We need a motorised calibration arm for our sensor line, for our own use, and we'd build about one a year. The work is our small inertial and magnetic sensor: 44 x 24 x 14 mm, 37 mm across its tabs, up to 0.2 kg with plugs and leads. One powered axis has to sweep gravity through the sensor: -180 to +180 degrees, 300 degrees a second, 8.2 N m continuous. A second axis, square to it, must offer every multiple of 30 and of 45 degrees round the circle. An operator is there anyway to change sensors. I want the powered angle known to 0.05 degrees, the second to 0.15, the axes square within 0.1, and the sensor's centre within 3 mm of both. We also log the temperature beside it.

The sensor reads magnetic fields, so keep motor magnets at least 750 mm away and anything ferromagnetic at least 300 mm. It stands indoors on a slightly uneven floor that we can't drill, in a space 1,050 mm wide and 1,450 mm long, not counting the cables to the cabinet. The sensor should sit 800 to 1,000 mm up, for someone standing. Keep the whole rig under 60 kg so two people can shift it. People will lean on it: the head must take 50 N downwards, and a push of a fifth of the rig's weight at its top mustn't tip it, as IEC 61010-1 asks. The 48 V servo drive, stop button and logger are in their own cabinet already.

Materials and bought parts should stay under 12,000 dollars. Our own machine shop builds it: two machinists and a welder, between other jobs. There's no money for dedicated tooling on a one-off.

# The design

**What the sensor asks for**

The powered axis must be horizontal, or it would not turn gravity through the sensor. The magnets must be far away, so the sensor sits at the end of a long arm. I allow 3 kg (30 N) for the head with its sensor. The worst case adds 50 N at the head's tip.

The second axis needs multiples of 30° and 45°. Their largest common step is 15°, so it gets 24 positions.

**Options weighed**

| Choice | Taken | Rejected, and why |
|---|---|---|
| Arm | Held at the motor end only | Held at both ends: a second post stands where the operator works, with a bearing beside the sensor |
| Roll drive | Direct | Gearbox: 3 arcmin of backlash is 0.05°, the whole allowance |
| Second axis | Set by hand, pin in a hole | Second motor: magnets in the head, and the cost of another motor, encoder and drive |
| Base | Granite surface plate, 15.5 kg | Steel of that size: 46 kg. Aluminium: similar mass, but it must be milled flat |
| Legs | Three | Four rock on an uneven floor |
| Sensor leads | Slack loop | Slip ring: more cost, and ±180° doesn't need it |

The cost limit decides the hand-set axis. It also favours a motor kit in our own housing over a complete bought stage.

**Standing without floor bolts**

The centre of mass should lie about 365 mm ahead of the rear foot. With the front feet directly under their legs, 216 mm either side of the middle, it would be only 119 mm inside the nearest tipping line. A push at the top, 1,013 mm up, would then tip the rig at 119/1,013 = 12% of its weight. Outriggers move each front foot 270 mm outwards. The distance becomes 224 mm and the limit 22%. At 230 mm they would give 212 mm and 21%, too little to spare when the centre of mass is an estimate.

Granite holds no thread, so two stainless inserts pass through it with their heads underneath. The M10 screws of the motor plate clamp the stone between plate and heads.

The plate stands on edge and is 70 mm thick. At 15 N m the two screws clamp about 15 kN (T/0.2d). The plate starts to lift at F·t/6 = 175 N m, against about 100 N m from arm, stage and push. A 40 mm plate would lift at 100 N m.

**A roll axis without backlash**

The frameless motor gives 8.2 N m at 15.7 A, or 0.52 N m/A. At 300°/s (5.24 rad/s) its back-EMF is under 3 V, so 48 V is ample. A 50 N push on the handle, 112 mm off the axis at most, needs 5.6 N m. Reaching full speed in 0.2 s needs about 0.5 N m for an estimated 0.02 kg m².

One crossed roller bearing, 80 x 120 x 16, replaces a spaced pair and keeps the stage short. Its static moment capacity is 42.1 kN x 49.5 mm = 2,084 N m. The arm with the push gives about 78 N m. Front cover and table stand 0.3 mm off the housing and shaft, so they clamp only the bearing's rings.

The encoder resolves 20 bits. Its disc has 0.2 mm of play on the shaft and is centred within 0.005 mm before it is clamped. At a 39 mm reading radius that leaves 0.007°.

The stator enters from the back once the bearing holds the rotor. Its seat guides it for 28 mm before the magnets pull.

**An arm that barely droops**

The tube is 76.2 mm across with a 3.2 mm wall, 702 mm long, I = 490,000 mm⁴. The 30 N head, 791 mm from the root, bends it 0.15 mm and tilts it 0.016°. A 50.8 mm tube of the same wall would tilt 0.057°, over half the squareness allowance. With the push, the root sees about 72 N m and under 6 MPa.

Flanges are welded on and their seats machined afterwards, because welding pulls them out of true.

**Indexing by hand**

The cradle ends in two discs of 101.9 mm, which turn in 102 mm bores in the fork's cheeks. The fork is one block, so both bores are cut in line. A tapered pin on a bronze leaf spring wedges into one of 24 holes at 45 mm radius. The journals' play can shift the centre 0.05 mm, or 0.064° at the pin. At a 20 mm radius that would be 0.14°, nearly the whole allowance.

Each cheek is slit. Thumb nuts on titanium studs draw it shut on the disc as a brake. A stop pin limits travel to 349°, which takes in all 24 holes and protects the leads.

**Seating the sensor**

Three brass pins locate the sensor, a forked spring presses it to the two side pins, and a bar with two nuts holds it down. Its centre lies 1 mm from the index axis. A temperature probe sits in the adapter, just past the sensor's end. All screws, studs and dowels in the head are brass or titanium.

**Leads**

Half a turn winds about π x 40 = 126 mm of lead onto the tube, paid out by a loop on the slab. The probe's lead enters the cradle along the index axis, so indexing twists it instead of dragging it.

**Materials and processes**

Nothing here needs dedicated tooling. The shop turns, mills and welds; laser cutting and anodising may have to be ordered.

| Pieces | Material | Process | What it asks of the shape |
|---|---|---|---|
| Stand | Aluminium 6061-T6 box and tube | Sawn, coped, TIG welded | Vent holes in closed tubes |
| Outriggers | 6061-T6, 20 mm | Laser cut, tapped | Flat outline |
| Motor plate, housing, fork, adapter | 6061-T6 | Milled, bored | Bores in line |
| Covers, table, flanges, cradle | 6061-T6 | Turned, milled | Seats on one axis |
| Rotor shaft, slab inserts | Stainless 303 | Turned | Stepped round sections |
| Dial, pointer | 5052 sheet, sold black anodised | Laser cut, engraved | Marks come out bright |
| Leaf, side spring | Phosphor bronze | Laser cut, bent | Inside radius twice the thickness |
| Clamp bar, thrust ring, detent block | Brass C260 | Laser cut | Flat |
| Clamp nuts | Brass C360 | Turned | Round |

Motor, bearing, encoder, granite, feet and connectors are bought.

**Building and servicing**

The stand is welded first, then slab and motor plate go on. The stage is built on the bench and bolted on from the front, through its open corners. Arm, fork and cradle follow. The cradle slides in sideways through a cheek bore with its sensor in place.

A sensor change takes two nuts, a bar and two plugs. The feedback board sits behind the stage, so reaching it means taking out the stage's four screws and then the wiring cap's four.

**Check against the brief**

- Sensor fit and 0.2 kg payload: met, pins set for 44 x 24 mm, studs 60 mm apart round the 37 mm tabs, weight within the 3 kg.
- ±180°, 300°/s: met, with the lead loop and under 3 V of back-EMF. 8.2 N m continuous: not shown, being the motor's full rating; winding heat in this housing to be worked out and tested.
- Multiples of 30° and 45°: met, 15° steps.
- Powered angle 0.05°: 0.007° from disc centring; the rest to be tested.
- Second angle 0.15°: 0.064° from play; hole positions to be tested.
- Square within 0.1°: play gives up to 0.042° and droop about 0.02°; boring to be tested.
- Sensor within 3 mm of both axes: met, 1 mm.
- Temperature beside the sensor: met, 2 mm past its end.
- Magnets 750 mm away: met, about 840 mm. Ferromagnetic metal 300 mm away: met; the nearest doubtful item is the lead coupler, over 350 mm off.
- Space: met, 1,021 x 1,280 mm of 1,050 x 1,450. Sensor height: met, 900 mm, within 800 to 1,000. No floor bolts: met.
- Under 60 kg: estimated 45 to 48 kg, to be weighed.
- 50 N on the head: met for tube (6 of about 100 MPa beside a weld), bearing (78 of 2,084 N m), plate (100 of 175 N m) and tipping (30 of about 115 N m). On the handle's end it puts 1.9 N m on the index clamps, which should hold just over 2 N m: too close to pass. The thumb nuts need a hexagon for a spanner, so that twice the torque at least doubles their grip, which must then be tested.
- Tipping: 22% against 20%, still a thin margin resting on an estimated centre of mass; that centre must be worked out part by part, then the push tested.
- Cost: not costed; quotes must be added up against 12,000 dollars before release. The hand-set axis, motor kit and stock granite serve it.

Three other weak spots stay open. The roll has no hard stop, so its limits depend on a battery-backed turn counter; it needs a stop that allows the full turn. It has no brake either, and relies on a nearly balanced arm: with the drive off, nothing holds the 5.6 N m of a push on the handle, so a power-off brake must be added. The long arm's first bending mode is estimated below 40 Hz, so readings need a pause after each fast move; the buyer hasn't yet said whether the work allows it.

design.py (build123d, millimetres) builds the pieces and their assembly, and ends with product, the parts list, where each made piece names the folder of its shop programs. Its other words: bodies: what moves as one, the first standing still; joins: how the copies of a body hold; joints: a tree, each at 0 in the pose drawn; after: joints that move first; holds_by: the pair that keeps a setting, or hand, or load; stops: copies that meet at the end of a range; cables: drawn only; order: each copy with the way it comes from, and how far; show: about six seconds of the product at work; in_place: wound, tied or threaded where it sits; limbs: a latch, tab or flap that bends as part of its piece; yearly: how many are made in a year; spec: the ratings, loads, sizes and flows of such a product; drives: what moves each axis; tools: tool points with their payload; tolerances: datums, sizes and fits that matter, by piece. Part 1 of 3:

FILE: design.py
"""Calibration arm for inertial sensors: a direct-drive roll stage on a granite slab, a long tube and a hand-indexed cradle."""
from dataclasses import dataclass
from math import acos, asin, cos, degrees, hypot, radians, sin, sqrt, tan

from build123d import *


AXIS_Z = 900  # roll axis above the floor
LEAD = 0.5  # lead-in chamfer of pilots and seats
SLIP, WIDE_SLIP = 0.03, 0.12  # play of a pilot, taken off the shaft: both faces turned, or one of them milled or bonded
DOWEL_GRIP = 0.02  # the hole that keeps a dowel is reamed so much under
PITCH = {2.5: 0.45, 3: 0.5, 4: 0.7, 5: 0.8, 6: 1, 8: 1.25, 10: 1.5}  # ISO coarse threads
CORE = {2.5: 2.05, 3: 2.5, 4: 3.3, 5: 4.2, 6: 5, 10: 8.5}  # tap drills
POINT = 118  # drill point
REAM_STOCK, REAM_ROOM = 0.2, 1  # a reamed hole is drilled so much smaller and deeper

# Motor plate, slab and stand
PLATE_W, PLATE_H, PLATE_T = 230, 226, 70
PLATE_BOLT_X, PLATE_BOLT_SEAT = 102, 36
SPARE_X, SPARE_Y = 76, 101  # holes for bolting the plate down flat
SLAB_W, SLAB_L, SLAB_T, SLAB_FRONT = 305, 457, 42, -320
SLAB_BOLT_X, SLAB_BOLT_YS, SLAB_SINK_D, SLAB_SINK = 108, (-116, 78), 30, 12
INSERT_D, INSERT_THREAD_L, COLLAR_D, COLLAR_L, BOND = 20, 26, 14, 4, 0.5  # the bond takes up the error of the cored holes
INSERT_HEAD_D, INSERT_HEAD_T, INSERT_SINK = 32, 6, 7  # the head bears under the granite, so that the screw clamps the stone and the bond carries no pull
PAD_D, PAD_BORE, PAD_T = 36, 17, 2  # shimmed until the slab lies on all four
FRAME_W, FRAME_L, FRAME_FRONT = 350, 492, -332
RAIL_W, RAIL_H, RAIL_WALL, RAIL_R = 80, 60, 3, 3
LEG_D, LEG_WALL = 73, 3  # 2 1/2 inch pipe
LEG_CIRCLE, LEG_CENTRE_Y, LEG_SPREAD, SPLAY = 230, -130, 38, 11
CAP_D, CAP_T = 76, 3  # closes a leg where it stands out from under the frame
BRACE_D, BRACE_WALL, BRACE_Z = 38, 3, 215
FOOT_PLATE_D, FOOT_PLATE_T, FOOT_PLATE_Z = 86, 20, 42
OUTRIGGER_L, OUTRIGGER_END = 270, 40  # sets each front foot so far outside its leg: a push of a fifth of the rig's weight at its top doesn't tip it
FOOT_THREAD, FOOT_D, FOOT_H, FOOT_HEX, FOOT_AF, FOOT_STUD, FOOT_NUT_T = 10, 50, 27, 6, 13, 50, 5
FOOT_PAD, FOOT_RIM, FOOT_BALL, FOOT_BALL_Z = 3, 4, 14, 13  # swivel feet on rubber soles
EARTH_X, EARTH_Y = 60, -90  # bonding wire between plate and stand
SLAB_TOP = AXIS_Z - PLATE_H / 2
FRAME_TOP = SLAB_TOP - SLAB_T - PAD_T
FRAME_Y = FRAME_FRONT + FRAME_L / 2
LEG_TOP = FRAME_TOP - RAIL_H - CAP_T
LEG_L = (LEG_TOP - FOOT_PLATE_Z - FOOT_PLATE_T) / cos(radians(SPLAY))
LEG_WAYS = (90, 270 - LEG_SPREAD, 270 + LEG_SPREAD)

# Roll stage; its z runs along the roll axis from the plate's face
CASE_W, CASE_L, CASE_R, LUG_T, LUG_PITCH = 140, 117, 6, 10, 125
NOTCH_AT, NOTCH_R = 47, 12  # the corner flutes
GROOVE_AT, GROOVE_W, GROOVE_DEPTH = (31, 40), 4, 6
COVER_BOLT = (40, 57)
REAR_D, REAR_IN, REAR_OUT, REAR_BOLT_CIRCLE = 136, 5, 3, 125
APERTURE, REAR_COLLAR_D = 50, 56
REAR_PAD_D, REAR_PAD_T = 116, 2  # carries board, clips and earth lug outside the code disc's room, and centres the wiring cap
WIRING_CAP_D, WIRING_CAP_H, WIRING_CAP_T, WIRING_CAP_SINK = 134, 25, 2, 6
WAY_D, WAY_X, READER_WAY_D, READER_WAY_Y = 16, 47, 10, 42  # the leads' ways through the rear cover, which their plugs pass
P_CLIP_D, P_CLIP_W, P_CLIP_T, P_CLIP_BOLT, P_CLIP_END, P_CLIP_Y = 3, 10, 1.2, 9.5, 14.5, -16
STATOR_D, STACK, STATOR_BORE, ROTOR_BORE, AIR_GAP, END_WINDING = 115, 50, 87, 72, 0.6, 6.5
STACK_AT, STATOR_SEAT = 36, STATOR_D + 0.05  # open to the back: it guides the stator for 28 before the magnets pull
BEARING_BORE, BEARING_D, BEARING_B, BEARING_AT = 80, 120, 16, 99
BEARING_SEAT, BEARING_JOURNAL = BEARING_D + 0.02, BEARING_BORE - 0.01  # H7 and h6
SHOULDER_D = 111  # housing and front cover clamp the split outer ring between equal shoulders
NIP = 0.3  # cover and table bear on the bearing's rings alone, even on rings 0.15 under width
BEARING_END = BEARING_AT + BEARING_B
FRONT_AT, FRONT_END, RIM_D, RIM_T = CASE_L + NIP, 125, 130, 2
SHAFT_AT, DISC_AT, SHAFT_COLLAR_D, SHAFT_COLLAR_T, ROTOR_STOP_D = 16, 22, 90, 4, 78
ROTOR_AT, ROTOR_END, SHAFT_END = STACK_AT - 2, STACK_AT + STACK + 2, BEARING_END - NIP
SHAFT_PILOT, PILOT_L, SHAFT_BOLT_CIRCLE = 54, 3, 67
DISC_D, DISC_T, DISC_RING_D, DISC_RING_T, DISC_BOLT_CIRCLE = 84, 0.5, 68, 1.5, 62
DISC_ROOM = 0.2  # play of the code disc on its pilot, in which it is centred on the roll axis
READER_W, READER_IN, READER_OUT, READER_GAP, READER_SEAT = 24, 35, 50, 1, 11
READER_BOLTS = [(-8, 46), (8, 46)]
BOARD_L, BOARD_W, BOARD_T, BOARD_Y, BOARD_PITCH, BOARD_LIFT = 44, 20, 1.6, -39.5, 36, 3
CASE_EARTH = (-30, 34)
TABLE_D, TABLE_END, TABLE_SINK = 110, 138, 12
BOX_H, BOX_OUT, BOX_FROM, BOX_TO, BOX_R = 64, 26, 1, 38, 2
BOX_ROOM_H, BOX_WALL, BOX_FACE, BOX_BOLT_Y, BOX_SINK = 42, 3, 5, 25, 8
WINDOW_FROM, WINDOW_TO, WINDOW_R = 9, 33, 4
BOX_X = -CASE_W / 2 - BOX_OUT
SHELLS = {"A": (39.2, 33.3, 25.3, 28, 28.5), "B": (53, 47.04, 39, 42, 11)}  # IEC 60807 D shells: flange, screw pitch, shell, cut-out; place on the box
CUTOUT_W, CUTOUT_R, SOCKET_FLANGE, SOCKET_BACK, POST_L = 11, 2, 1, 9, 5
HOOD_T, HOOD_SEAT, HOOD_L, HOOD_NECK = 15.5, 27.5, 48, {"A": 18, "B": 26}
LABEL_T, LABEL_AT, NAME_PLATE, RATING_PLATE = 0.5, 53, (54, 46), (42, 28)

# Arm
TUBE_D, TUBE_WALL = 76.2, 3.2  # 3 x 1/8 inch
FLANGE_T, FLANGE_BOLT_CIRCLE, FLANGE_SINK = 12, 94, 6.5
ROOT_BLEND, ROOT_HUB = 3, 4  # the root flange blends into the tube
SPIGOT_D, SPIGOT_L, SPIGOT_BORE, ROOT_BORE = 69.5, 30, 60, 44
TIP_D, TIP_PILOT = 106, 70
REACH = 945  # from the plate's face to the cradle's axis

# Head; its x runs forward from the cradle's axis, y up, z toward the dial
FORK_W, FORK_H, FORK_REAR, FORK_THROAT, FORK_TIP, FORK_BEVEL, CHEEK = 136, 128, -77, -40, 66, 39, 13
CHEEK_BORE, BORE_EDGE, SLIT, STUD_X, NUT_SEAT, NUT_SEAT_D = 102, 1, 3, 59.5, 26, 10
STUD_TOP, STUD_L = 72, 95
THUMB_NUT = dict(thread=5, head_d=24, head_t=6, neck_d=8, length=38, tapped=14)
CLAMP_NUT = dict(thread=4, head_d=12, head_t=5, neck_d=7, length=15, tapped=15)
FORK_SEATS = (-47, -57)  # of the screws above and below the cradle, and of those behind it
CRADLE_PLAY = 0.1
JOURNAL_D, CRADLE_END, GAP = CHEEK_BORE - CRADLE_PLAY, FORK_W / 2 - CRADLE_PLAY, FORK_W - 2 * CHEEK
WALL_BACK, WALL_FRONT, WALL_H = 18, 36, 70
HUB_D, HUB_BORE, HUB_EDGE = 36, 12, 1  # the probe's lead leaves through the bore, on the axis
RECESS_D, RECESS = 78, 7  # lightens the far disc
WALL_POCKET, WALL_POCKET_AT, WALL_POCKET_R, WALL_POCKET_DEPTH = (24, 68), (18, 10), 5.5, 14  # two, under the adapter, take a quarter off the cradle's unbalance
INDEX_R, INDEX_COUNT, INDEX_D, INDEX_DEPTH, INDEX_EDGE = 45, 24, 3.5, 3.5, 0.2
DIAL_D, DIAL_T, DIAL_MARKS, MARK_R, MARK_L, MARK_W = 76, 2, 36, 29.5, 5.5, 2.2
DIAL_BOLT_R, DIAL_BOLT_WAYS = 22.5, (90, 150, 270, 330)
TICK_STEP, TICK_L, TICK_W, TICK_DEPTH, VERNIER_STEP = 5, 3, 0.2, 0.3, 4
POINTER_W, POINTER_GAP, POINTER_BOLTS = 26, 0.3, [(-7, 58.5), (7, 58.5)]
THRUST_D, THRUST_BORE, THRUST_OPEN, THRUST_BOLT_R = 122, 94, 120, 56.5
STOP_R, STOP_PIN, STOP_TAB, STOP_WAY, TAB_WAY = 44, 4, 4.4, 82.5, 180  # a pin in the far disc meets a tab of the thrust ring, before the wall can shear the sensor's leads
STOP_HALF = degrees(asin((STOP_PIN + STOP_TAB) / 2 / STOP_R))
INDEX_RANGE = [round(TAB_WAY - STOP_WAY + STOP_HALF - 360), round(TAB_WAY - STOP_WAY - STOP_HALF)]  # takes in all the index holes
HANDLE_D, HANDLE_BORE, HANDLE_L, HANDLE_Z, HANDLE_PITCH = 18, 10, 77, 96.5, 54
HANDLE_FLAT, HANDLE_SEAT, SPACER_D = 7.4, 5.2, 10
SPACER_L = HANDLE_Z - HANDLE_FLAT - CRADLE_END - DIAL_T
LEAF_W, LEAF_T, LEAF_L, LEAF_BOLTS, BLOCK_L, BLOCK_T = 12, 1.2, FORK_H / 2, (5, 13), 17, 3
LEAF_TIP_W, LEAF_PAST, LEAF_TAB, LEAF_TAB_ANGLE = 7, 6, 9, 45  # a fingertip under the tab lifts the pin out
LEAF_ROOT, ROOT_ANGLE, LEAF_PRELOAD, LEAF_LIFT = 20, 1, 3.5, 4  # bent so many degrees further than it sits, it seats the pin with 13 N; lifted, 28 N
PIN_D, PIN_TAPER, PIN_DEPTH = 5, 20, 2.6  # the index pin wedges in its hole without play, and draws the cradle home with 0.34 N m even when dry
PIN_STEM, PIN_HEAD_D, PIN_HEAD_T = 3, 4.5, 0.8  # riveted to the leaf
ADAPTER_FACE, ADAPTER_H, ADAPTER_W, ADAPTER_SINK = 6, 93, 100, 5
ADAPTER_BEVEL = 22  # lets the leads by as that corner passes the fork's back
ADAPTER_BOLTS, ADAPTER_DOWEL_Z = [(22, -32), (-22, 32)], -36
SENSOR_L, SENSOR_W, SENSOR_T, SENSOR_TABS, SENSOR_PIN, SENSOR_PIN_L = 44, 24, 14, 37, 3, 16
SENSOR_PINS = [((SENSOR_W + SENSOR_PIN) / 2, z) for z in (-16, 16)] + [(0, -(SENSOR_L + SENSOR_PIN) / 2)]
SPRING_T, SPRING_W, SPRING_GAP, SPRING_BRIDGE, SPRING_BOLT_PITCH = 0.5, 22, 12, 8, 14  # two fingers, either side of the sensor's tab
SPRING_RUNS, SPRING_BENDS, SPRING_PRELOAD = (28, 7, 4.5), (80, 50), 6  # foot, upright and lead-in; bent so many degrees further, they press the sensor to its side pins with 7 N
BAR_L, BAR_W, BAR_T, BAR_PITCH = 74, 16, 5, 60  # with the seat level, bar and nuts lift off clear of the fork's throat
PROBE_NOTCH_W, PROBE_NOTCH, PROBE_NOTCH_R = 16, 8, 4.5  # room for the probe's lead to turn into the hub's bore
PROBE_AT, PROBE_D, PROBE_DEPTH = ((ADAPTER_FACE + WALL_BACK) / 2, 0, ADAPTER_W / 2 - PROBE_NOTCH), 3, 18
TUBE_FROM, TUBE_TO = TABLE_END + FLANGE_T + ROOT_HUB, REACH + FORK_REAR - FLANGE_T

# Leads on the arm
COUPLER_D, COUPLER_FROM, COUPLER_L, COUPLER_WAY = 13, 512, 60, 130
STRAP_W, STRAP_T, STRAP_AT, BUNDLE_D, BUNDLE_WAY = 12, 1.5, (528, 598), 9, 112
MOTOR_CABLE, TRUNK, STRAND, PROBE_LEAD = 10, 4, 3, 1.4

UP = (Align.CENTER, Align.CENTER, Align.MIN)
DOWN = (Align.CENTER, Align.CENTER, Align.MAX)


def polar(r, angle):
    return r * cos(radians(angle)), r * sin(radians(angle))


def circle_of(d, count, first=0):
    return [polar(d / 2, first + k * 360 / count) for k in range(count)]


def corners(x, y):
    return [(x, y), (-x, y), (-x, -y), (x, -y)]


def level(spots, z):
    return [(x, y, z) for x, y in spots]


@dataclass
class Holes:
    """Like holes: their mouths, the way into the metal, and whether they are drilled, flat-bottomed, tapped or reamed."""
    mouths: list
    way: tuple
    d: float
    depth: float
    kind: str = "drilled"
    through: bool = False

    @property
    def drill_d(self):
        return CORE[self.d] if self.kind == "tapped" else self.d - REAM_STOCK * (self.kind == "reamed")

    @property
    def drill_depth(self):
        return self.depth + (3 * PITCH[self.d] if self.kind == "tapped" else REAM_ROOM * (self.kind == "reamed"))

    @property
    def point(self):
        return 0 if self.kind == "flat" else self.drill_d / 2 / tan(radians(POINT / 2))


def drill(*sets):
    """Cuts sets of holes in the piece that is being built."""
    for holes in sets:
        with Locations(*[Plane(mouth, z_dir=holes.way) for mouth in holes.mouths]):
            Cylinder(holes.d / 2, holes.depth, align=UP, mode=Mode.SUBTRACT)
            if holes.point and not holes.through:
                Cylinder(holes.drill_d / 2, holes.drill_depth, align=UP, mode=Mode.SUBTRACT)
                with Locations((0, 0, holes.drill_depth)):
                    Cone(holes.drill_d / 2, 0, holes.point, align=UP, mode=Mode.SUBTRACT)


def bevelled(outline):
    """The points of an outline (r, z) or (r, z, chamfer), with the chamfers cut."""
    points = []
    for before, here, after in zip(outline[-1:] + outline, outline, outline[1:] + outline[:1]):
        for other in (before, after) if len(here) == 3 else (None,):
            share = here[2] / hypot(other[0] - here[0], other[1] - here[1]) if other else 0
            points.append(tuple(here[i] + (other[i] - here[i]) * share if other else here[i] for i in (0, 1)))
    return points


def half_section(outline, plane=Plane.XZ):
    with BuildSketch(plane) as section:
        with BuildLine():
            Polyline(*bevelled(outline), close=True)
        make_face()
    return section.sketch


PX, NX, PY, NY, PZ, NZ = (1, 0, 0), (-1, 0, 0), (0, 1, 0), (0, -1, 0), (0, 0, 1), (0, 0, -1)

# ---------------------------------------------------------------- stand

RIVET_NUT_HOLES = Holes([(FRAME_Y - y, SLAB_BOLT_X - (FRAME_W - RAIL_W) / 2, RAIL_H / 2) for y in SLAB_BOLT_YS], NZ, 11, RAIL_H, through=True)  # the lower ones vent the weldment
RAIL_EARTH_HOLE = Holes([(EARTH_X, RAIL_W / 4, -RAIL_H / 2)], PZ, 6, RAIL_WALL, through=True)  # for the earth lug's rivet nut; in the front rail a vent


def rail(length, holes):
    with BuildPart() as part:
        with BuildSketch(Plane.YZ):
            RectangleRounded(RAIL_W, RAIL_H, RAIL_R)
            Rectangle(RAIL_W - 2 * RAIL_WALL, RAIL_H - 2 * RAIL_WALL, mode=Mode.SUBTRACT)
        extrude(amount=length / 2, both=True)
        for end in (1, -1):
            split(bisect_by=Plane((end * (length - RAIL_W) / 2, 0, 0), z_dir=(-end, 1, 0)))
        drill(holes)
    return part.part


def make_side_rail():
    return rail(FRAME_L, RIVET_NUT_HOLES)


def make_end_rail():
    return rail(FRAME_W, RAIL_EARTH_HOLE)


def make_leg():
    with BuildPart() as leg:
        with BuildSketch(Plane.XY.offset(LEG_D)):
            Circle(LEG_D / 2)
            Circle(LEG_D / 2 - LEG_WALL, mode=Mode.SUBTRACT)
        extrude(amount=-LEG_L - 2 * LEG_D)
        upright = (sin(radians(SPLAY)), 0, cos(radians(SPLAY)))
        split(bisect_by=Plane((0, 0, 0), z_dir=upright), keep=Keep.BOTTOM)
        split(bisect_by=Plane((0, 0, -LEG_L), z_dir=upright))
    return leg.part


def make_leg_cap():
    with BuildPart() as cap:
        with BuildSketch():
            Circle(CAP_D / 2)
        extrude(amount=CAP_T)
    return cap.part


def leg_centre(way, z):
    x, y = polar(LEG_CIRCLE + (LEG_TOP - z) * tan(radians(SPLAY)), way)
    return Vector(x, y + LEG_CENTRE_Y, z)


def brace_sizes(first, second):
    """Between two legs: half the span of their axes, and how far they lean together."""
    span = (leg_centre(first, BRACE_Z) - leg_centre(second, BRACE_Z)).length
    return span / 2, degrees(asin(sin(radians(SPLAY)) * abs(sin(radians(first - second) / 2))))


SIDE_BRACE, FRONT_BRACE = brace_sizes(*LEG_WAYS[:2]), brace_sizes(*LEG_WAYS[1:])
BRACE_MITRE = degrees(asin(sin(radians(LEG_SPREAD / 2)) / cos(radians(SIDE_BRACE[1]))))  # where the side braces meet at the rear leg
BRACE_VENT = Holes([(0, 0, -BRACE_D / 2)], PZ, 3, BRACE_WALL + 1, through=True)


def brace(half_span, lean, mitre=0):
    legs = [Location((end * half_span, 0, 0), (0, -end * lean, 0)) for end in (-1, 1)]
    with BuildPart() as part:
        with BuildSketch(Plane.YZ):
            Circle(BRACE_D / 2)
            Circle(BRACE_D / 2 - BRACE_WALL, mode=Mode.SUBTRACT)
        extrude(amount=half_span, both=True)
        with Locations(*legs):
            Cylinder(LEG_D / 2, 3 * BRACE_D, mode=Mode.SUBTRACT)  # copes
        if mitre:
            split(bisect_by=Plane(legs[0] * Rot(0, 0, mitre) * Rot(90, 0, 0)))
        drill(BRACE_VENT)
    return part.part


def make_left_brace():
    return brace(*SIDE_BRACE, BRACE_MITRE)


def make_right_brace():
    return mirror(make_left_brace(), Plane.XZ)


def make_front_brace():
    return brace(*FRONT_BRACE)


FOOT_PLATE_SECTION = [(FOOT_THREAD / 2, 0), (FOOT_PLATE_D / 2, 0, 1), (FOOT_PLATE_D / 2, FOOT_PLATE_T, LEAD), (FOOT_THREAD / 2, FOOT_PLATE_T)]


def make_foot_plate():
    with BuildPart() as plate:
        revolve(half_section(FOOT_PLATE_SECTION), Axis.Z)
    return plate.part


OUTRIGGER_TAP = Holes([(OUTRIGGER_L, 0, 0)], PZ, FOOT_THREAD, FOOT_PLATE_T, "tapped", True)
OUTRIGGER_VENT = Holes([(0, 0, 0)], PZ, 6, FOOT_PLATE_T, through=True)


def outrigger_outline():
    flank = degrees(acos((FOOT_PLATE_D - OUTRIGGER_END) / 2 / OUTRIGGER_L))
    (x0, y0), (x1, y1) = polar(FOOT_PLATE_D / 2, flank), polar(OUTRIGGER_END / 2, flank)
    with BuildSketch() as outline:
        with BuildLine():
            ThreePointArc((x0, y0), (-FOOT_PLATE_D / 2, 0), (x0, -y0))
            Line((x0, -y0), (OUTRIGGER_L + x1, -y1))
            ThreePointArc((OUTRIGGER_L + x1, -y1), (OUTRIGGER_L + OUTRIGGER_END / 2, 0), (OUTRIGGER_L + x1, y1))
            Line((OUTRIGGER_L + x1, y1), (x0, y0))
        make_face()
    return outline.sketch


def make_outrigger():
    with BuildPart() as outrigger:
        extrude(outrigger_outline(), amount=FOOT_PLATE_T, dir=PZ)
        drill(OUTRIGGER_TAP, OUTRIGGER_VENT)
    return outrigger.part


def flat_ring(d, bore, t):
    with BuildPart() as ring:
        with BuildSketch():
            Circle(d / 2)
            Circle(bore / 2, mode=Mode.SUBTRACT)
        extrude(amount=t)
    return ring.part


def make_slab_pad():
    return flat_ring(PAD_D, PAD_BORE, PAD_T)


SLAB_BOLTS = [(side * SLAB_BOLT_X, y) for y in SLAB_BOLT_YS for side in (-1, 1)]
PLATE_BOLTS = [(side * PLATE_BOLT_X, PLATE_T / 2) for side in (-1, 1)]


def make_slab():
    with BuildPart() as slab:
        with Locations((0, SLAB_FRONT + SLAB_L / 2)):
            Box(SLAB_W, SLAB_L, SLAB_T, align=DOWN)
        chamfer(slab.edges(), 1.5)
        with Locations(*SLAB_BOLTS):
            CounterBoreHole(5.5, SLAB_SINK_D / 2, SLAB_SINK)
        drill(Holes(level(PLATE_BOLTS, 0), NZ, INSERT_D + 2 * BOND, SLAB_T, through=True), Holes(level(PLATE_BOLTS, -SLAB_T), PZ, INSERT_HEAD_D + 2 * BOND, INSERT_SINK, "flat"))
    return slab.part


INSERT_SEAT = INSERT_SINK - SLAB_T
INSERT_END, INSERT_THREAD_END = INSERT_SEAT - INSERT_HEAD_T, COLLAR_L - INSERT_THREAD_L
INSERT_SECTION = [(CORE[10] / 2, INSERT_END), (INSERT_HEAD_D / 2, INSERT_END, LEAD), (INSERT_HEAD_D / 2, INSERT_SEAT, LEAD), (INSERT_D / 2, INSERT_SEAT), (INSERT_D / 2, -BOND, LEAD), ((COLLAR_D - WIDE_SLIP) / 2, -BOND),
                  ((COLLAR_D - WIDE_SLIP) / 2, COLLAR_L, LEAD), (5, COLLAR_L), (5, INSERT_THREAD_END), (CORE[10] / 2, INSERT_THREAD_END)]  # tapped M10; a knurl on the shank keys the epoxy against turning


def make_slab_insert():
    with BuildPart() as insert:
        revolve(half_section(INSERT_SECTION), Axis.Z)
    return insert.part


LUG_BOLTS = corners(LUG_PITCH / 2, LUG_PITCH / 2)
PLATE_PILOT = REAR_OUT + WIRING_CAP_H + 1  # also houses the wiring cap
PLATE_TAPS = Holes(level(LUG_BOLTS, 0), NZ, 6, 17, "tapped")
SPARE_HOLES = Holes(level(corners(SPARE_X, SPARE_Y), 0), NZ, 10.5, PLATE_T, through=True)
SPARE_SINKS = Holes(SPARE_HOLES.mouths, NZ, 17.5, 10, "flat")
PLATE_WELLS = Holes([(x, PLATE_H / 2, -y) for x, y in PLATE_BOLTS], NY, 17.5, PLATE_H - PLATE_BOLT_SEAT, "flat")
PLATE_BOLT_HOLES = Holes([(x, -PLATE_H / 2, -y) for x, y in PLATE_BOLTS], PY, 11, PLATE_BOLT_SEAT, through=True)
COLLAR_SEATS = Holes(PLATE_BOLT_HOLES.mouths, PY, COLLAR_D, COLLAR_L + 1, "flat")
PLATE_EARTH_HOLE = Holes([(EARTH_X, EARTH_Y, -PLATE_T)], PZ, 4, 9, "tapped")


def make_motor_plate():
    with BuildPart() as plate:
        Box(PLATE_W, PLATE_H, PLATE_T, align=DOWN)
        revolve(half_section([(0, 0), (REAR_D / 2 + LEAD, 0), (REAR_D / 2, -LEAD), (REAR_D / 2, -PLATE_PILOT), (0, -PLATE_PILOT)]), Axis.Z, mode=Mode.SUBTRACT)
        drill(PLATE_TAPS, SPARE_HOLES, SPARE_SINKS, PLATE_WELLS, PLATE_BOLT_HOLES, COLLAR_SEATS, PLATE_EARTH_HOLE)
    return plate.part


# ---------------------------------------------------------------- roll stage

COVER_BOLTS = corners(*COVER_BOLT) + corners(*COVER_BOLT[::-1])
REAR_BOLTS = circle_of(REAR_BOLT_CIRCLE, 4, 45)
BOX_BOLTS = [(y, SHELLS["A"][4]) for y in (-BOX_BOLT_Y, BOX_BOLT_Y)]
GROOVES = [side * at for at in GROOVE_AT for side in (-1, 1)]
LUG_HOLES = Holes(level(LUG_BOLTS, 0), PZ, 6.6, LUG_T, through=True)
CASE_FRONT_TAPS = Holes(level(COVER_BOLTS, CASE_L), NZ, 4, 10, "tapped")
CASE_REAR_TAPS = Holes(level(REAR_BOLTS, REAR_IN), PZ, 3, 7, "tapped")
CASE_BOX_TAPS = Holes([(-CASE_W / 2, y, z) for y, z in BOX_BOLTS], PX, 3, 8, "tapped")
WINDOW_DEPTH = CASE_W / 2 - sqrt(STATOR_SEAT ** 2 - BOX_ROOM_H ** 2) / 2 + 1
CASE_FRONT_BORE = [(BEARING_SEAT / 2 + LEAD, CASE_L), (BEARING_SEAT / 2, CASE_L - LEAD), (BEARING_SEAT / 2, BEARING_AT), (SHOULDER_D / 2 + 0.3, BEARING_AT), (SHOULDER_D / 2, BEARING_AT - 0.3)]
CASE_REAR_BORE = [(STATOR_SEAT / 2 + 1, REAR_IN), (STATOR_SEAT / 2, REAR_IN + 1), (STATOR_SEAT / 2, STACK_AT + STACK), (SHOULDER_D / 2, STACK_AT + STACK)]


def flutes(z):
    with BuildSketch(Plane.XY.offset(z)) as sketch:
        with Locations(*corners(NOTCH_AT + CASE_W / 4, NOTCH_AT + CASE_W / 4)):
            RectangleRounded(CASE_W / 2, CASE_W / 2, NOTCH_R)
    return sketch.sketch


def grooves(z):
    with BuildSketch(Plane.XY.offset(z)) as sketch:
        with PolarLocations(CASE_W / 2, 4):
            with Locations(*[(0, at) for at in GROOVES]):
                SlotOverall(2 * GROOVE_DEPTH, GROOVE_W)
    return sketch.sketch


def make_housing():
    with BuildPart() as housing:
        with BuildSketch():
            RectangleRounded(CASE_W, CASE_W, CASE_R)
        extrude(amount=CASE_L)
        extrude(flutes(LUG_T), amount=CASE_L, mode=Mode.SUBTRACT)
        extrude(grooves(0), amount=CASE_L, mode=Mode.SUBTRACT)
        revolve(half_section([(0, CASE_L), *CASE_FRONT_BORE, *CASE_REAR_BORE[::-1], (0, REAR_IN)]), Axis.Z, mode=Mode.SUBTRACT)
        Cylinder(REAR_D / 2, REAR_IN, align=UP, mode=Mode.SUBTRACT)
        with BuildSketch(Plane.YZ.offset(-CASE_W / 2)):  # the leads' way to the sockets
            with Locations((0, (WINDOW_FROM + WINDOW_TO) / 2)):
                RectangleRounded(BOX_ROOM_H, WINDOW_TO - WINDOW_FROM, WINDOW_R)
        extrude(amount=WINDOW_DEPTH, mode=Mode.SUBTRACT)
        drill(LUG_HOLES, CASE_FRONT_TAPS, CASE_REAR_TAPS, CASE_BOX_TAPS)
    return housing.part


FRONT_HOLES = Holes(level(COVER_BOLTS, FRONT_END), NZ, 4.5, FRONT_END - FRONT_AT, through=True)
FRONT_SINKS = Holes(FRONT_HOLES.mouths, NZ, 7.5, 4.2, "flat")
FRONT_SECTION = [(SHOULDER_D / 2, BEARING_END), ((BEARING_D - SLIP) / 2, BEARING_END, LEAD), ((BEARING_D - SLIP) / 2, FRONT_AT), (RIM_D / 2, FRONT_AT), (RIM_D / 2, FRONT_END + RIM_T, LEAD), (SHOULDER_D / 2, FRONT_END + RIM_T, LEAD)]


def make_front_cover():
    with BuildPart() as cover:
        with BuildSketch(Plane.XY.offset(FRONT_AT)):
            Rectangle(CASE_W, CASE_W)
            Circle(BEARING_D / 2, mode=Mode.SUBTRACT)
        extrude(amount=FRONT_END - FRONT_AT)
        extrude(flutes(FRONT_AT), amount=FRONT_END, mode=Mode.SUBTRACT)
        extrude(grooves(FRONT_AT), amount=FRONT_END, mode=Mode.SUBTRACT)
        revolve(half_section(FRONT_SECTION), Axis.Z)
        drill(FRONT_HOLES, FRONT_SINKS)
    return cover.part


BOARD_BOLTS = [(side * BOARD_PITCH / 2, BOARD_Y) for side in (-1, 1)]
P_CLIP_BOLTS = [(side * (WAY_X - P_CLIP_BOLT), P_CLIP_Y) for side in (-1, 1)]
WIRING_CAP_BOLTS = circle_of(REAR_BOLT_CIRCLE, 4)
REAR_T, REAR_PAD = REAR_IN + REAR_OUT, -REAR_OUT - REAR_PAD_T
REAR_SECTION = [(APERTURE / 2, REAR_PAD, LEAD), ((REAR_PAD_D - WIDE_SLIP) / 2, REAR_PAD, LEAD), ((REAR_PAD_D - WIDE_SLIP) / 2, -REAR_OUT), ((REAR_D - WIDE_SLIP) / 2, -REAR_OUT, LEAD), ((REAR_D - WIDE_SLIP) / 2, REAR_IN, LEAD),
                (REAR_COLLAR_D / 2, REAR_IN), (REAR_COLLAR_D / 2, SHAFT_AT - 0.5, LEAD), (APERTURE / 2, SHAFT_AT - 0.5, LEAD)]
REAR_HOLES = Holes(level(REAR_BOLTS, -REAR_OUT), PZ, 3.4, REAR_T, through=True)
REAR_SINKS = Holes(REAR_HOLES.mouths, PZ, 6, 3.3, "flat")
REAR_CAP_TAPS = Holes(level(WIRING_CAP_BOLTS, -REAR_OUT), PZ, 3, REAR_T, "tapped", True)
REAR_TAPS = [Holes(level(spots, REAR_PAD), PZ, d, REAR_IN - REAR_PAD, "tapped", True) for spots, d in ((READER_BOLTS, 3), (BOARD_BOLTS, 2.5), ([CASE_EARTH, *P_CLIP_BOLTS], 4))]
REAR_WAYS = [Holes(level(spots, REAR_PAD), PZ, d, REAR_IN - REAR_PAD, through=True) for spots, d in (([(-WAY_X, 0), (WAY_X, 0)], WAY_D), ([(0, READER_WAY_Y)], READER_WAY_D))]


def make_rear_cover():
    with BuildPart() as cover:
        revolve(half_section(REAR_SECTION), Axis.Z)
        drill(REAR_HOLES, REAR_SINKS, REAR_CAP_TAPS, *REAR_TAPS, *REAR_WAYS)
    return cover.part


WIRING_CAP_END = -REAR_OUT - WIRING_CAP_H
WIRING_CAP_SECTION = [(0, WIRING_CAP_END), (WIRING_CAP_D / 2, WIRING_CAP_END, 1), (WIRING_CAP_D / 2, -REAR_OUT, LEAD), (REAR_PAD_D / 2, -REAR_OUT, LEAD), (REAR_PAD_D / 2, WIRING_CAP_END + WIRING_CAP_T), (0, WIRING_CAP_END + WIRING_CAP_T)]
WIRING_CAP_HOLES = Holes(level(WIRING_CAP_BOLTS, WIRING_CAP_END), PZ, 3.4, WIRING_CAP_H, through=True)
WIRING_CAP_SINKS = Holes(WIRING_CAP_HOLES.mouths, PZ, 6, WIRING_CAP_SINK, "flat")


def make_wiring_cap():
    with BuildPart() as cap:
        revolve(half_section(WIRING_CAP_SECTION), Axis.Z)
        drill(WIRING_CAP_HOLES, WIRING_CAP_SINKS)
    return cap.part


SHAFT_BOLTS, DISC_BOLTS = circle_of(SHAFT_BOLT_CIRCLE, 8, 22.5), circle_of(DISC_BOLT_CIRCLE, 3, 90)
SHAFT_DOWEL = circle_of(SHAFT_BOLT_CIRCLE, 1)
SHAFT_REAR = [(APERTURE / 2, SHAFT_AT), ((SHAFT_PILOT - DISC_ROOM) / 2, SHAFT_AT, LEAD), ((SHAFT_PILOT - DISC_ROOM) / 2, DISC_AT), ((ROTOR_BORE - SLIP) / 2, DISC_AT, 1), ((ROTOR_BORE - SLIP) / 2, ROTOR_END), (ROTOR_STOP_D / 2, ROTOR_END), (ROTOR_STOP_D / 2, BEARING_AT - SHAFT_COLLAR_T), (SHAFT_COLLAR_D / 2, BEARING_AT - SHAFT_COLLAR_T, LEAD)]
SHAFT_FRONT = [(SHAFT_COLLAR_D / 2, BEARING_AT, 0.3), (BEARING_JOURNAL / 2, BEARING_AT), (BEARING_JOURNAL / 2, SHAFT_END, LEAD), (SHAFT_PILOT / 2, SHAFT_END, LEAD), (SHAFT_PILOT / 2, SHAFT_END - PILOT_L - 1), (APERTURE / 2, SHAFT_END - PILOT_L - 1)]
SHAFT_TAPS = Holes(level(SHAFT_BOLTS, SHAFT_END), NZ, 5, 11, "tapped")
SHAFT_DOWEL_HOLE = Holes(level(SHAFT_DOWEL, SHAFT_END), NZ, 4 - DOWEL_GRIP, 7, "reamed")
DISC_TAPS = Holes(level(DISC_BOLTS, DISC_AT), PZ, 2.5, 6, "tapped")


def make_rotor_shaft():
    with BuildPart() as shaft:
        revolve(half_section(SHAFT_REAR + SHAFT_FRONT), Axis.Z)
        drill(SHAFT_TAPS, SHAFT_DOWEL_HOLE, DISC_TAPS)
    return shaft.part


FLANGE_BOLTS, FLANGE_DOWEL = circle_of(FLANGE_BOLT_CIRCLE, 6, 90), circle_of(FLANGE_BOLT_CIRCLE, 1)
TABLE_SECTION = [(APERTURE / 2, BEARING_END - PILOT_L), ((SHAFT_PILOT - SLIP) / 2, BEARING_END - PILOT_L, LEAD), ((SHAFT_PILOT - SLIP) / 2, BEARING_END), (SHAFT_COLLAR_D / 2, BEARING_END), (SHAFT_COLLAR_D / 2, CASE_L), (TABLE_D / 2, CASE_L, LEAD), (TABLE_D / 2, TABLE_END, LEAD), (APERTURE / 2, TABLE_END, LEAD)]
TABLE_HOLES = Holes(level(SHAFT_BOLTS, TABLE_END), NZ, 5.5, TABLE_END - BEARING_END, through=True)
TABLE_SINKS = Holes(TABLE_HOLES.mouths, NZ, 9.5, TABLE_SINK, "flat")
TABLE_SLIP_HOLE = Holes(level(SHAFT_DOWEL, TABLE_END), NZ, 4.05, TABLE_END - BEARING_END, "reamed", True)
TABLE_TAPS = Holes(level(FLANGE_BOLTS, TABLE_END), NZ, 6, 13, "tapped")
TABLE_DOWEL_HOLE = Holes(level(FLANGE_DOWEL, TABLE_END), NZ, 4 - DOWEL_GRIP, 7, "reamed")


def make_table():
    with BuildPart() as table:
        revolve(half_section(TABLE_SECTION), Axis.Z)
        drill(TABLE_HOLES, TABLE_SINKS, TABLE_SLIP_HOLE, TABLE_TAPS, TABLE_DOWEL_HOLE)
    return table.part


def bolted_ring(d, bore, t):
    with BuildPart() as ring:
        with BuildSketch():
            Circle(d / 2)
            Circle(bore / 2, mode=Mode.SUBTRACT)
        extrude(amount=t)
        drill(Holes(level(DISC_BOLTS, t), NZ, 2.9, t, through=True))
    return ring.part


DISC_RING_BORE = SHAFT_PILOT + 0.3


def make_disc_ring():
    return bolted_ring(DISC_RING_D, DISC_RING_BORE, DISC_RING_T)


def make_code_disc():
    return bolted_ring(DISC_D, SHAFT_PILOT, DISC_T)


def make_read_head():
    tall = DISC_AT - DISC_T - READER_GAP - REAR_IN
    with BuildPart() as head:
        with BuildSketch():
            with Locations((0, (READER_IN + READER_OUT) / 2)):
                RectangleRounded(READER_W, READER_OUT - READER_IN, 2)
        extrude(amount=tall)
        with Locations(*level(READER_BOLTS, tall)):
            CounterBoreHole(1.7, 3, tall - READER_SEAT)
        with Locations((0, READER_IN + 4, tall)):
            Box(6, 4, 0.5, align=DOWN, mode=Mode.SUBTRACT)  # window of the optics
    return head.part


BOARD_HOLE = 2.7


def make_feedback_board():
    with BuildPart() as board:
        with BuildSketch():
            Rectangle(BOARD_L, BOARD_W)
            with GridLocations(BOARD_PITCH, 0, 2, 1):
                Circle(BOARD_HOLE / 2, mode=Mode.SUBTRACT)
        extrude(amount=BOARD_T)
    return board.part


BOX_HOLES = Holes([(BOX_X, y, z) for y, z in BOX_BOLTS], PX, 3.4, BOX_OUT, through=True)
BOX_SINKS = Holes(BOX_HOLES.mouths, PX, 6, BOX_SINK, "flat")
POST_SPOTS = {size: [(side * pitch / 2, z) for side in (-1, 1)] for size, (_, pitch, _, _, z) in SHELLS.items()}
POST_TAPS = [Holes([(BOX_X, y, z) for y, z in POST_SPOTS["A"]], PX, 3, BOX_FACE, "tapped", True), Holes([(BOX_X, y, z) for y, z in POST_SPOTS["B"]], PX, 3, 7, "tapped")]


def make_connector_box():
    middle = (0, (BOX_FROM + BOX_TO) / 2)
    with BuildPart() as box:
        with BuildSketch(Plane.YZ.offset(BOX_X)):
            with Locations(middle):
                RectangleRounded(BOX_H, BOX_TO - BOX_FROM, BOX_R)
            for _, _, _, cutout, z in SHELLS.values():
                with Locations((0, z)):
                    RectangleRounded(cutout, CUTOUT_W, CUTOUT_R, mode=Mode.SUBTRACT)
        extrude(amount=BOX_OUT)
        with BuildSketch(Plane.YZ.offset(BOX_X + BOX_FACE)):
            with Locations(middle):
                RectangleRounded(BOX_ROOM_H, BOX_TO - BOX_FROM - 2 * BOX_WALL, WINDOW_R)
        extrude(amount=BOX_OUT, mode=Mode.SUBTRACT)
        drill(BOX_HOLES, BOX_SINKS, *POST_TAPS)
    return box.part


def label(size):
    with BuildPart() as plate:
        with BuildSketch():
            RectangleRounded(*size, 2)
        extrude(amount=LABEL_T)
    return plate.part


def make_name_plate():
    return label(NAME_PLATE)


def make_rating_plate():
    return label(RATING_PLATE)


# ---------------------------------------------------------------- arm

SPIGOT = [(SPIGOT_D / 2, FLANGE_T + SPIGOT_L, 1), (SPIGOT_BORE / 2, FLANGE_T + SPIGOT_L)]
ROOT_CORNER = (TUBE_D / 2, FLANGE_T)
ROOT_SECTION = [(ROOT_BORE / 2, -PILOT_L), ((APERTURE - WIDE_SLIP) / 2, -PILOT_L, LEAD), ((APERTURE - WIDE_SLIP) / 2, 0), (TABLE_D / 2, 0, LEAD), (TABLE_D / 2, FLANGE_T, LEAD),
                ROOT_CORNER, (TUBE_D / 2, FLANGE_T + ROOT_HUB), (SPIGOT_D / 2, FLANGE_T + ROOT_HUB), *SPIGOT, (SPIGOT_BORE / 2, FLANGE_T), (ROOT_BORE / 2, FLANGE_T)]
TIP_SECTION = [(SPIGOT_BORE / 2, -PILOT_L), ((TIP_PILOT - WIDE_SLIP) / 2, -PILOT_L, LEAD), ((TIP_PILOT - WIDE_SLIP) / 2, 0), (TIP_D / 2, 0, LEAD), (TIP_D / 2, FLANGE_T, LEAD), (SPIGOT_D / 2, FLANGE_T), *SPIGOT]
ROOT_HOLES = Holes(level(FLANGE_BOLTS, FLANGE_T), NZ, 6.6, FLANGE_T, through=True)
ROOT_SINKS = Holes(ROOT_HOLES.mouths, NZ, 11, FLANGE_SINK, "flat")
ROOT_SLIP_HOLE = Holes(level(FLANGE_DOWEL, 0), PZ, 4.05, 6, "reamed")
TIP_TAPS = Holes(level(FLANGE_BOLTS, 0), PZ, 6, FLANGE_T, "tapped", True)
TIP_DOWEL_HOLE = Holes(level(FLANGE_DOWEL, 0), PZ, 4 - DOWEL_GRIP, 7, "reamed")


def make_root_flange():
    with BuildPart() as flange:
        revolve(half_section(ROOT_SECTION), Axis.Z)
        fillet(flange.edges().filter_by(GeomType.CIRCLE).filter_by(lambda edge: abs(edge.radius - TUBE_D / 2) < 0.01).sort_by(Axis.Z)[0], ROOT_BLEND)
        drill(ROOT_HOLES, ROOT_SINKS, ROOT_SLIP_HOLE)
    return flange.part


def make_tip_flange():
    with BuildPart() as flange:
        revolve(half_section(TIP_SECTION), Axis.Z)
        drill(TIP_TAPS, TIP_DOWEL_HOLE)
    return flange.part


def make_arm_tube():
    return flat_ring(TUBE_D, TUBE_D - 2 * TUBE_WALL, TUBE_TO - TUBE_FROM)


# ---------------------------------------------------------------- head

CHEEK_OUTLINE = [(FORK_REAR, -FORK_H / 2), (FORK_TIP - FORK_BEVEL, -FORK_H / 2), (FORK_TIP, FORK_BEVEL - FORK_H / 2), (FORK_TIP, FORK_H / 2 - FORK_BEVEL), (FORK_TIP - FORK_BEVEL, FORK_H / 2), (FORK_REAR, FORK_H / 2)]
STUD_ZS = [side * (FORK_W - CHEEK) / 2 for side in (1, -1)]
LEAF_SPOTS = [(-INDEX_R, at - LEAF_L) for at in LEAF_BOLTS]
THRUST_BOLTS = [polar(THRUST_BOLT_R, way) for way in (90, 180, 270)]
FORK_BOLTS = [[(y, x) for x, y in FLANGE_BOLTS if (abs(x) < 1) == outer] for outer in (True, False)]
FORK_HOLES = Holes([(FORK_REAR, y, x) for x, y in FLANGE_BOLTS], PX, 6.6, FORK_THROAT - FORK_REAR, through=True)
FORK_SINKS = [Holes([(FORK_THROAT, y, z) for y, z in spots], NX, 11, FORK_THROAT - seat, "flat") for spots, seat in zip(FORK_BOLTS, FORK_SEATS)]
FORK_SLIP_HOLE = Holes([(FORK_REAR, 0, -FLANGE_BOLT_CIRCLE / 2)], PX, 4.05, 7, "reamed")
NUT_SEATS = Holes([(STUD_X, FORK_H / 2, z) for z in STUD_ZS], NY, NUT_SEAT_D, FORK_H / 2 - NUT_SEAT, "flat")
STUD_HOLES = Holes([(STUD_X, NUT_SEAT, z) for z in STUD_ZS], NY, 5.5, NUT_SEAT - SLIT / 2, through=True)
LOWER_SEATS = Holes([(STUD_X, -FORK_H / 2, z) for z in STUD_ZS], PY, NUT_SEAT_D, NUT_SEATS.depth, "flat")
STUD_TAPS = Holes([(STUD_X, -NUT_SEAT, z) for z in STUD_ZS], PY, 5, STUD_HOLES.depth, "tapped", True)
NEAR_TAPS = Holes(level(POINTER_BOLTS + LEAF_SPOTS, FORK_W / 2), NZ, 3, 9, "tapped")
FAR_TAPS = Holes(level(THRUST_BOLTS, -FORK_W / 2), PZ, 3, 9, "tapped")
FORK_BORE = [(CHEEK_BORE / 2 + LEAD, -FORK_W / 2), (CHEEK_BORE / 2, LEAD - FORK_W / 2), (CHEEK_BORE / 2, FORK_W / 2 - BORE_EDGE), (CHEEK_BORE / 2 + BORE_EDGE, FORK_W / 2)]


def make_fork():
    with BuildPart() as fork:
        with BuildSketch():
            Polygon(*CHEEK_OUTLINE, align=None)
            Rectangle(FORK_TIP, SLIT, align=(Align.MIN, Align.CENTER), mode=Mode.SUBTRACT)
        extrude(amount=FORK_W / 2, both=True)
        with Locations((FORK_THROAT, 0, 0)):
            Box(FORK_TIP - FORK_THROAT, FORK_H, GAP, align=(Align.MIN, Align.CENTER, Align.CENTER), mode=Mode.SUBTRACT)
        revolve(half_section([(0, -FORK_W / 2), *FORK_BORE, (0, FORK_W / 2)]), Axis.Z, mode=Mode.SUBTRACT)  # bored in line; it also hollows the back for the cradle's swing
        pilot = [(FORK_REAR, 0), (FORK_REAR, TIP_PILOT / 2 + LEAD), (FORK_REAR + LEAD, TIP_PILOT / 2), (FORK_THROAT, TIP_PILOT / 2), (FORK_THROAT, 0)]
        revolve(half_section(pilot, Plane.XY), Axis.X, mode=Mode.SUBTRACT)
        drill(FORK_HOLES, *FORK_SINKS, FORK_SLIP_HOLE, NUT_SEATS, STUD_HOLES, LOWER_SEATS, STUD_TAPS, NEAR_TAPS, FAR_TAPS)
    return fork.part


DIAL_BOLTS = [polar(DIAL_BOLT_R, way) for way in DIAL_BOLT_WAYS]
HANDLE_BOLTS = circle_of(HANDLE_PITCH, 2)
CRADLE_SECTION = [(0, RECESS - CRADLE_END), (RECESS_D / 2, RECESS - CRADLE_END), (RECESS_D / 2, -CRADLE_END, LEAD), (JOURNAL_D / 2, -CRADLE_END, LEAD), (JOURNAL_D / 2, CRADLE_END, LEAD), (HUB_D / 2, CRADLE_END), (HUB_D / 2, CRADLE_END + DIAL_T, LEAD), (0, CRADLE_END + DIAL_T)]
HUB_HOLE = Holes([(0, 0, CRADLE_END + DIAL_T)], NZ, HUB_BORE, CHEEK + DIAL_T, through=True)
DIAL_TAPS = Holes(level(DIAL_BOLTS, CRADLE_END), NZ, 3, 9, "tapped")
HANDLE_TAPS = Holes(level(HANDLE_BOLTS, CRADLE_END), NZ, 4, 8, "tapped")
WALL_TAPS = Holes([(WALL_BACK, y, z) for y, z in ADAPTER_BOLTS], PX, 4, 11, "tapped")
WALL_CENTRE_HOLE = Holes([(WALL_BACK, 0, 0)], PX, 6 - DOWEL_GRIP, WALL_FRONT - WALL_BACK, "reamed", True)
WALL_DOWEL_HOLE = Holes([(WALL_BACK, 0, ADAPTER_DOWEL_Z)], PX, 4 - DOWEL_GRIP, 7, "reamed")
STOP_HOLE = Holes([(*polar(STOP_R, STOP_WAY), -CRADLE_END)], PZ, STOP_PIN - DOWEL_GRIP, 9, "reamed")
WALL_TOP_HOLE = Holes([(WALL_FRONT - 4, WALL_H / 2, -38)], NY, 2.5, 5)


INDEX_HOLES = Holes(level(circle_of(2 * INDEX_R, INDEX_COUNT), CRADLE_END), NZ, INDEX_D, INDEX_DEPTH, "reamed")
WALL_POCKETS = [(side * WALL_POCKET_AT[0], side * WALL_POCKET_AT[1]) for side in (1, -1)]

def make_cradle():
    with BuildPart() as cradle:
        revolve(half_section(CRADLE_SECTION), Axis.Z)
        with BuildSketch():
            Circle(CHEEK_BORE)
            with Locations(((WALL_BACK + WALL_FRONT) / 2, 0)):
                Rectangle(WALL_FRONT - WALL_BACK, WALL_H, mode=Mode.SUBTRACT)
        extrude(amount=GAP / 2, both=True, mode=Mode.SUBTRACT)
        with BuildSketch(Plane.YZ.offset(WALL_BACK)):
            with Locations(*WALL_POCKETS):
                RectangleRounded(*WALL_POCKET, WALL_POCKET_R)
        extrude(amount=WALL_POCKET_DEPTH, mode=Mode.SUBTRACT)
        for mouths, d, edge in ((INDEX_HOLES.mouths, INDEX_D, INDEX_EDGE), (HUB_HOLE.mouths, HUB_BORE, HUB_EDGE)):
            with Locations(*mouths):
                Cone(0, d / 2 + edge, d / 2 + edge, align=DOWN, mode=Mode.SUBTRACT)
        drill(INDEX_HOLES, HUB_HOLE, DIAL_TAPS, HANDLE_TAPS, WALL_TAPS, WALL_CENTRE_HOLE, WALL_DOWEL_HOLE, WALL_TOP_HOLE, STOP_HOLE)
    return cradle.part


DIAL_BORE = HUB_D + 0.3
MARK_WAYS = [way for way in range(0, 360, 360 // DIAL_MARKS) if 15 < way % 180 < 165]  # none under the handle's posts
DIAL_TICKS = [(way, DIAL_D / 2 - 0.5 - TICK_L, DIAL_D / 2 - 0.5) for way in range(0, 360, TICK_STEP)]
VERNIER_TICKS = [(90 + k * VERNIER_STEP, DIAL_D / 2 + 1, DIAL_D / 2 + 1 + TICK_L * (2 if k == 0 else 1)) for k in range(-2, 3)]


def ticks(lines):
    with BuildSketch(Plane.XY.offset(DIAL_T)) as sketch:
        for way, inner, outer in lines:
            with Locations(polar((inner + outer) / 2, way)):
                Rectangle(outer - inner, TICK_W, rotation=way)
    return sketch.sketch


def make_dial():
    with BuildPart() as dial:
        with BuildSketch():
            Circle(DIAL_D / 2)
            Circle(DIAL_BORE / 2, mode=Mode.SUBTRACT)
            with Locations(*[Location(polar(MARK_R, way), way) for way in MARK_WAYS]):
                SlotOverall(MARK_L, MARK_W, mode=Mode.SUBTRACT)
            with Locations(*DIAL_BOLTS):
                Circle(3.4 / 2, mode=Mode.SUBTRACT)
            with Locations(*HANDLE_BOLTS):
                Circle(4.5 / 2, mode=Mode.SUBTRACT)
        extrude(amount=DIAL_T)
        extrude(ticks(DIAL_TICKS), amount=-TICK_DEPTH, mode=Mode.SUBTRACT)
    return dial.part


def make_pointer():
    with BuildPart() as pointer:
        with BuildSketch():
            Rectangle(POINTER_W, FORK_H / 2, align=(Align.CENTER, Align.MIN))
            Circle(DIAL_D / 2 + POINTER_GAP, mode=Mode.SUBTRACT)
            with Locations(*POINTER_BOLTS):
                Circle(3.4 / 2, mode=Mode.SUBTRACT)
        extrude(amount=DIAL_T)
        extrude(ticks(VERNIER_TICKS), amount=-TICK_DEPTH, mode=Mode.SUBTRACT)
    return pointer.part


def make_thrust_ring():
    with BuildPart() as ring:
        with BuildSketch():
            Circle(THRUST_D / 2)
            Circle(THRUST_BORE / 2, mode=Mode.SUBTRACT)
            Polygon((0, 0), polar(2 * THRUST_D, -THRUST_OPEN / 2), polar(2 * THRUST_D, THRUST_OPEN / 2), align=None, mode=Mode.SUBTRACT)  # open over the slit
            with Locations(Location(polar(THRUST_BORE / 2, TAB_WAY), TAB_WAY)):
                RectangleRounded(THRUST_BORE - 2 * STOP_R + STOP_PIN + 1, STOP_TAB, 1)
            with Locations(*THRUST_BOLTS):
                Circle(3.4 / 2, mode=Mode.SUBTRACT)
        extrude(amount=DIAL_T)
    return ring.part


HANDLE_SECTION = [(HANDLE_BORE / 2, -HANDLE_L / 2, LEAD), (HANDLE_D / 2, -HANDLE_L / 2, 1), (HANDLE_D / 2, HANDLE_L / 2, 1), (HANDLE_BORE / 2, HANDLE_L / 2, LEAD)]
HANDLE_SINKS = Holes([(0, HANDLE_D / 2, z) for z, _ in HANDLE_BOLTS], NY, 7.5, HANDLE_D / 2 + HANDLE_SEAT, "flat")
HANDLE_FLATS = Holes([(0, -HANDLE_D / 2, z) for z, _ in HANDLE_BOLTS], PY, SPACER_D + 0.5, HANDLE_D / 2 - HANDLE_FLAT, "flat")
HANDLE_HOLES = Holes([(0, -HANDLE_FLAT, z) for z, _ in HANDLE_BOLTS], PY, 4.5, HANDLE_FLAT - HANDLE_SEAT, through=True)


def make_handle():
    with BuildPart() as handle:
        revolve(half_section(HANDLE_SECTION), Axis.Z)
        drill(HANDLE_SINKS, HANDLE_FLATS, HANDLE_HOLES)
    return handle.part


SPACER_SECTION = [(4.5 / 2, 0), (SPACER_D / 2, 0, 0.3), (SPACER_D / 2, SPACER_L, 0.3), (4.5 / 2, SPACER_L)]


def make_handle_post():
    with BuildPart() as post:
        revolve(half_section(SPACER_SECTION), Axis.Z)
    return post.part


def nut_section(thread, head_d, head_t, neck_d, length, tapped):
    outside = [(neck_d / 2, 0, 0.3), (neck_d / 2, length - head_t), (head_d / 2, length - head_t, LEAD), (head_d / 2, length, LEAD)]
    return [(thread / 2, 0), *outside, (thread / 2, length)]


THUMB_NUT_RELIEF = Holes([(0, 0, 0)], PZ, 5.3, THUMB_NUT["length"] - THUMB_NUT["tapped"])


def make_thumb_nut():
    with BuildPart() as nut:
        revolve(half_section(nut_section(**THUMB_NUT)), Axis.Z)
        drill(THUMB_NUT_RELIEF)
    return nut.part


def make_clamp_nut():
    with BuildPart() as nut:
        revolve(half_section(nut_section(**CLAMP_NUT)), Axis.Z)
    return nut.part


def bend_radius(t):
    """Inside, in spring bronze."""
    return 2 * t


def bent_section(t, runs, bends):
    """A bent strip from the side: the runs of its underside from corner to corner, and the angles between them."""
    under, over, heading = [Vector(0, 0)], [Vector(0, t)], 0
    for run, bend in zip(runs, (*bends, 0)):
        under.append(under[-1] + Vector(polar(run, heading)))
        over.append(under[-1] + Vector(polar(t / cos(radians(bend / 2)), 90 + heading + bend / 2)))
        heading += bend
    with BuildSketch(Plane.XZ) as side:
        Polygon(*under, *over[::-1], align=None)
        for outer, inner, bend in zip(under[1:], over[1:], bends):
            if bend > 0:
                fillet(side.vertices().sort_by_distance(outer)[0], bend_radius(t) + t)
                fillet(side.vertices().sort_by_distance(inner)[0], bend_radius(t))
    return side.sketch


SEAT_DROP = BLOCK_T + CRADLE_PLAY + INDEX_EDGE  # from the leaf's root to the rim on which the pin seats
PIN_AT = (LEAF_L - LEAF_ROOT) * cos(radians(ROOT_ANGLE)) + SEAT_DROP * sin(radians(ROOT_ANGLE))
PIN_SEAT = SEAT_DROP * cos(radians(ROOT_ANGLE)) - (LEAF_L - LEAF_ROOT) * sin(radians(ROOT_ANGLE))
PIN_ON_LEAF = Pos(LEAF_ROOT, 0, 0) * Rot(0, ROOT_ANGLE, 0) * Pos(PIN_AT, 0, 0)
LEAF_RUNS, LEAF_BENDS, PIN_HOLE = (LEAF_ROOT, PIN_AT + LEAF_PAST, LEAF_TAB), (-ROOT_ANGLE, LEAF_TAB_ANGLE), PIN_STEM + 0.1


def leaf_plan(length):
    half = [(0, LEAF_W / 2), (LEAF_ROOT, LEAF_W / 2), (LEAF_L, LEAF_TIP_W / 2), (length, LEAF_TIP_W / 2)]
    with BuildSketch() as plan:
        Polygon(*[(x, -y) for x, y in half], *half[::-1], align=None)
        with Locations(*[(x, 0) for x in LEAF_BOLTS]):
            Circle(3.2 / 2, mode=Mode.SUBTRACT)
    return plan.sketch


def make_detent_leaf():
    with BuildPart() as leaf:
        extrude(bent_section(LEAF_T, LEAF_RUNS, LEAF_BENDS), amount=LEAF_W / 2, both=True)
        extrude(leaf_plan(2 * LEAF_L), amount=LEAF_W, both=True, mode=Mode.INTERSECT)
        with Locations(PIN_ON_LEAF):
            Cylinder(PIN_HOLE / 2, 3 * LEAF_T, mode=Mode.SUBTRACT)
    return leaf.part


PIN_POINT = [(0, INDEX_EDGE - PIN_SEAT - PIN_DEPTH), (INDEX_D / 2 - (PIN_DEPTH - INDEX_EDGE) * tan(radians(PIN_TAPER)), INDEX_EDGE - PIN_SEAT - PIN_DEPTH, 0.2),
             (PIN_D / 2, (PIN_D - INDEX_D) / 2 / tan(radians(PIN_TAPER)) - PIN_SEAT), (PIN_D / 2, 0), (PIN_STEM / 2, 0)]
PIN_BLANK_L = LEAF_T + PIN_HEAD_T * (PIN_HEAD_D / PIN_STEM) ** 2  # its stem before it is riveted


def make_index_pin():
    with BuildPart() as pin:
        revolve(half_section([*PIN_POINT, (PIN_STEM / 2, LEAF_T), (PIN_HEAD_D / 2, LEAF_T), (PIN_HEAD_D / 2, LEAF_T + PIN_HEAD_T), (0, LEAF_T + PIN_HEAD_T)]), Axis.Z)
    return pin.part


SPRING_BOLTS = [(SPRING_BRIDGE / 2, side * SPRING_BOLT_PITCH / 2) for side in (-1, 1)]
SPRING_NOSE = SPRING_RUNS[0] + polar(SPRING_RUNS[1], SPRING_BENDS[0])[0] + (bend_radius(SPRING_T) + SPRING_T) * (1 - sin(radians(SPRING_BENDS[0] + SPRING_BENDS[1] / 2)) / cos(radians(SPRING_BENDS[1] / 2)))
SPRING_Y = -SENSOR_W / 2 - SPRING_NOSE


def spring_plan(length):
    with BuildSketch() as plan:
        Rectangle(length, SPRING_W, align=(Align.MIN, Align.CENTER))
        with Locations((SPRING_BRIDGE, 0)):
            RectangleRounded(length, SPRING_GAP, 2, align=(Align.MIN, Align.CENTER), mode=Mode.SUBTRACT)
        with Locations(*SPRING_BOLTS):
            Circle(3.2 / 2, mode=Mode.SUBTRACT)
    return plan.sketch
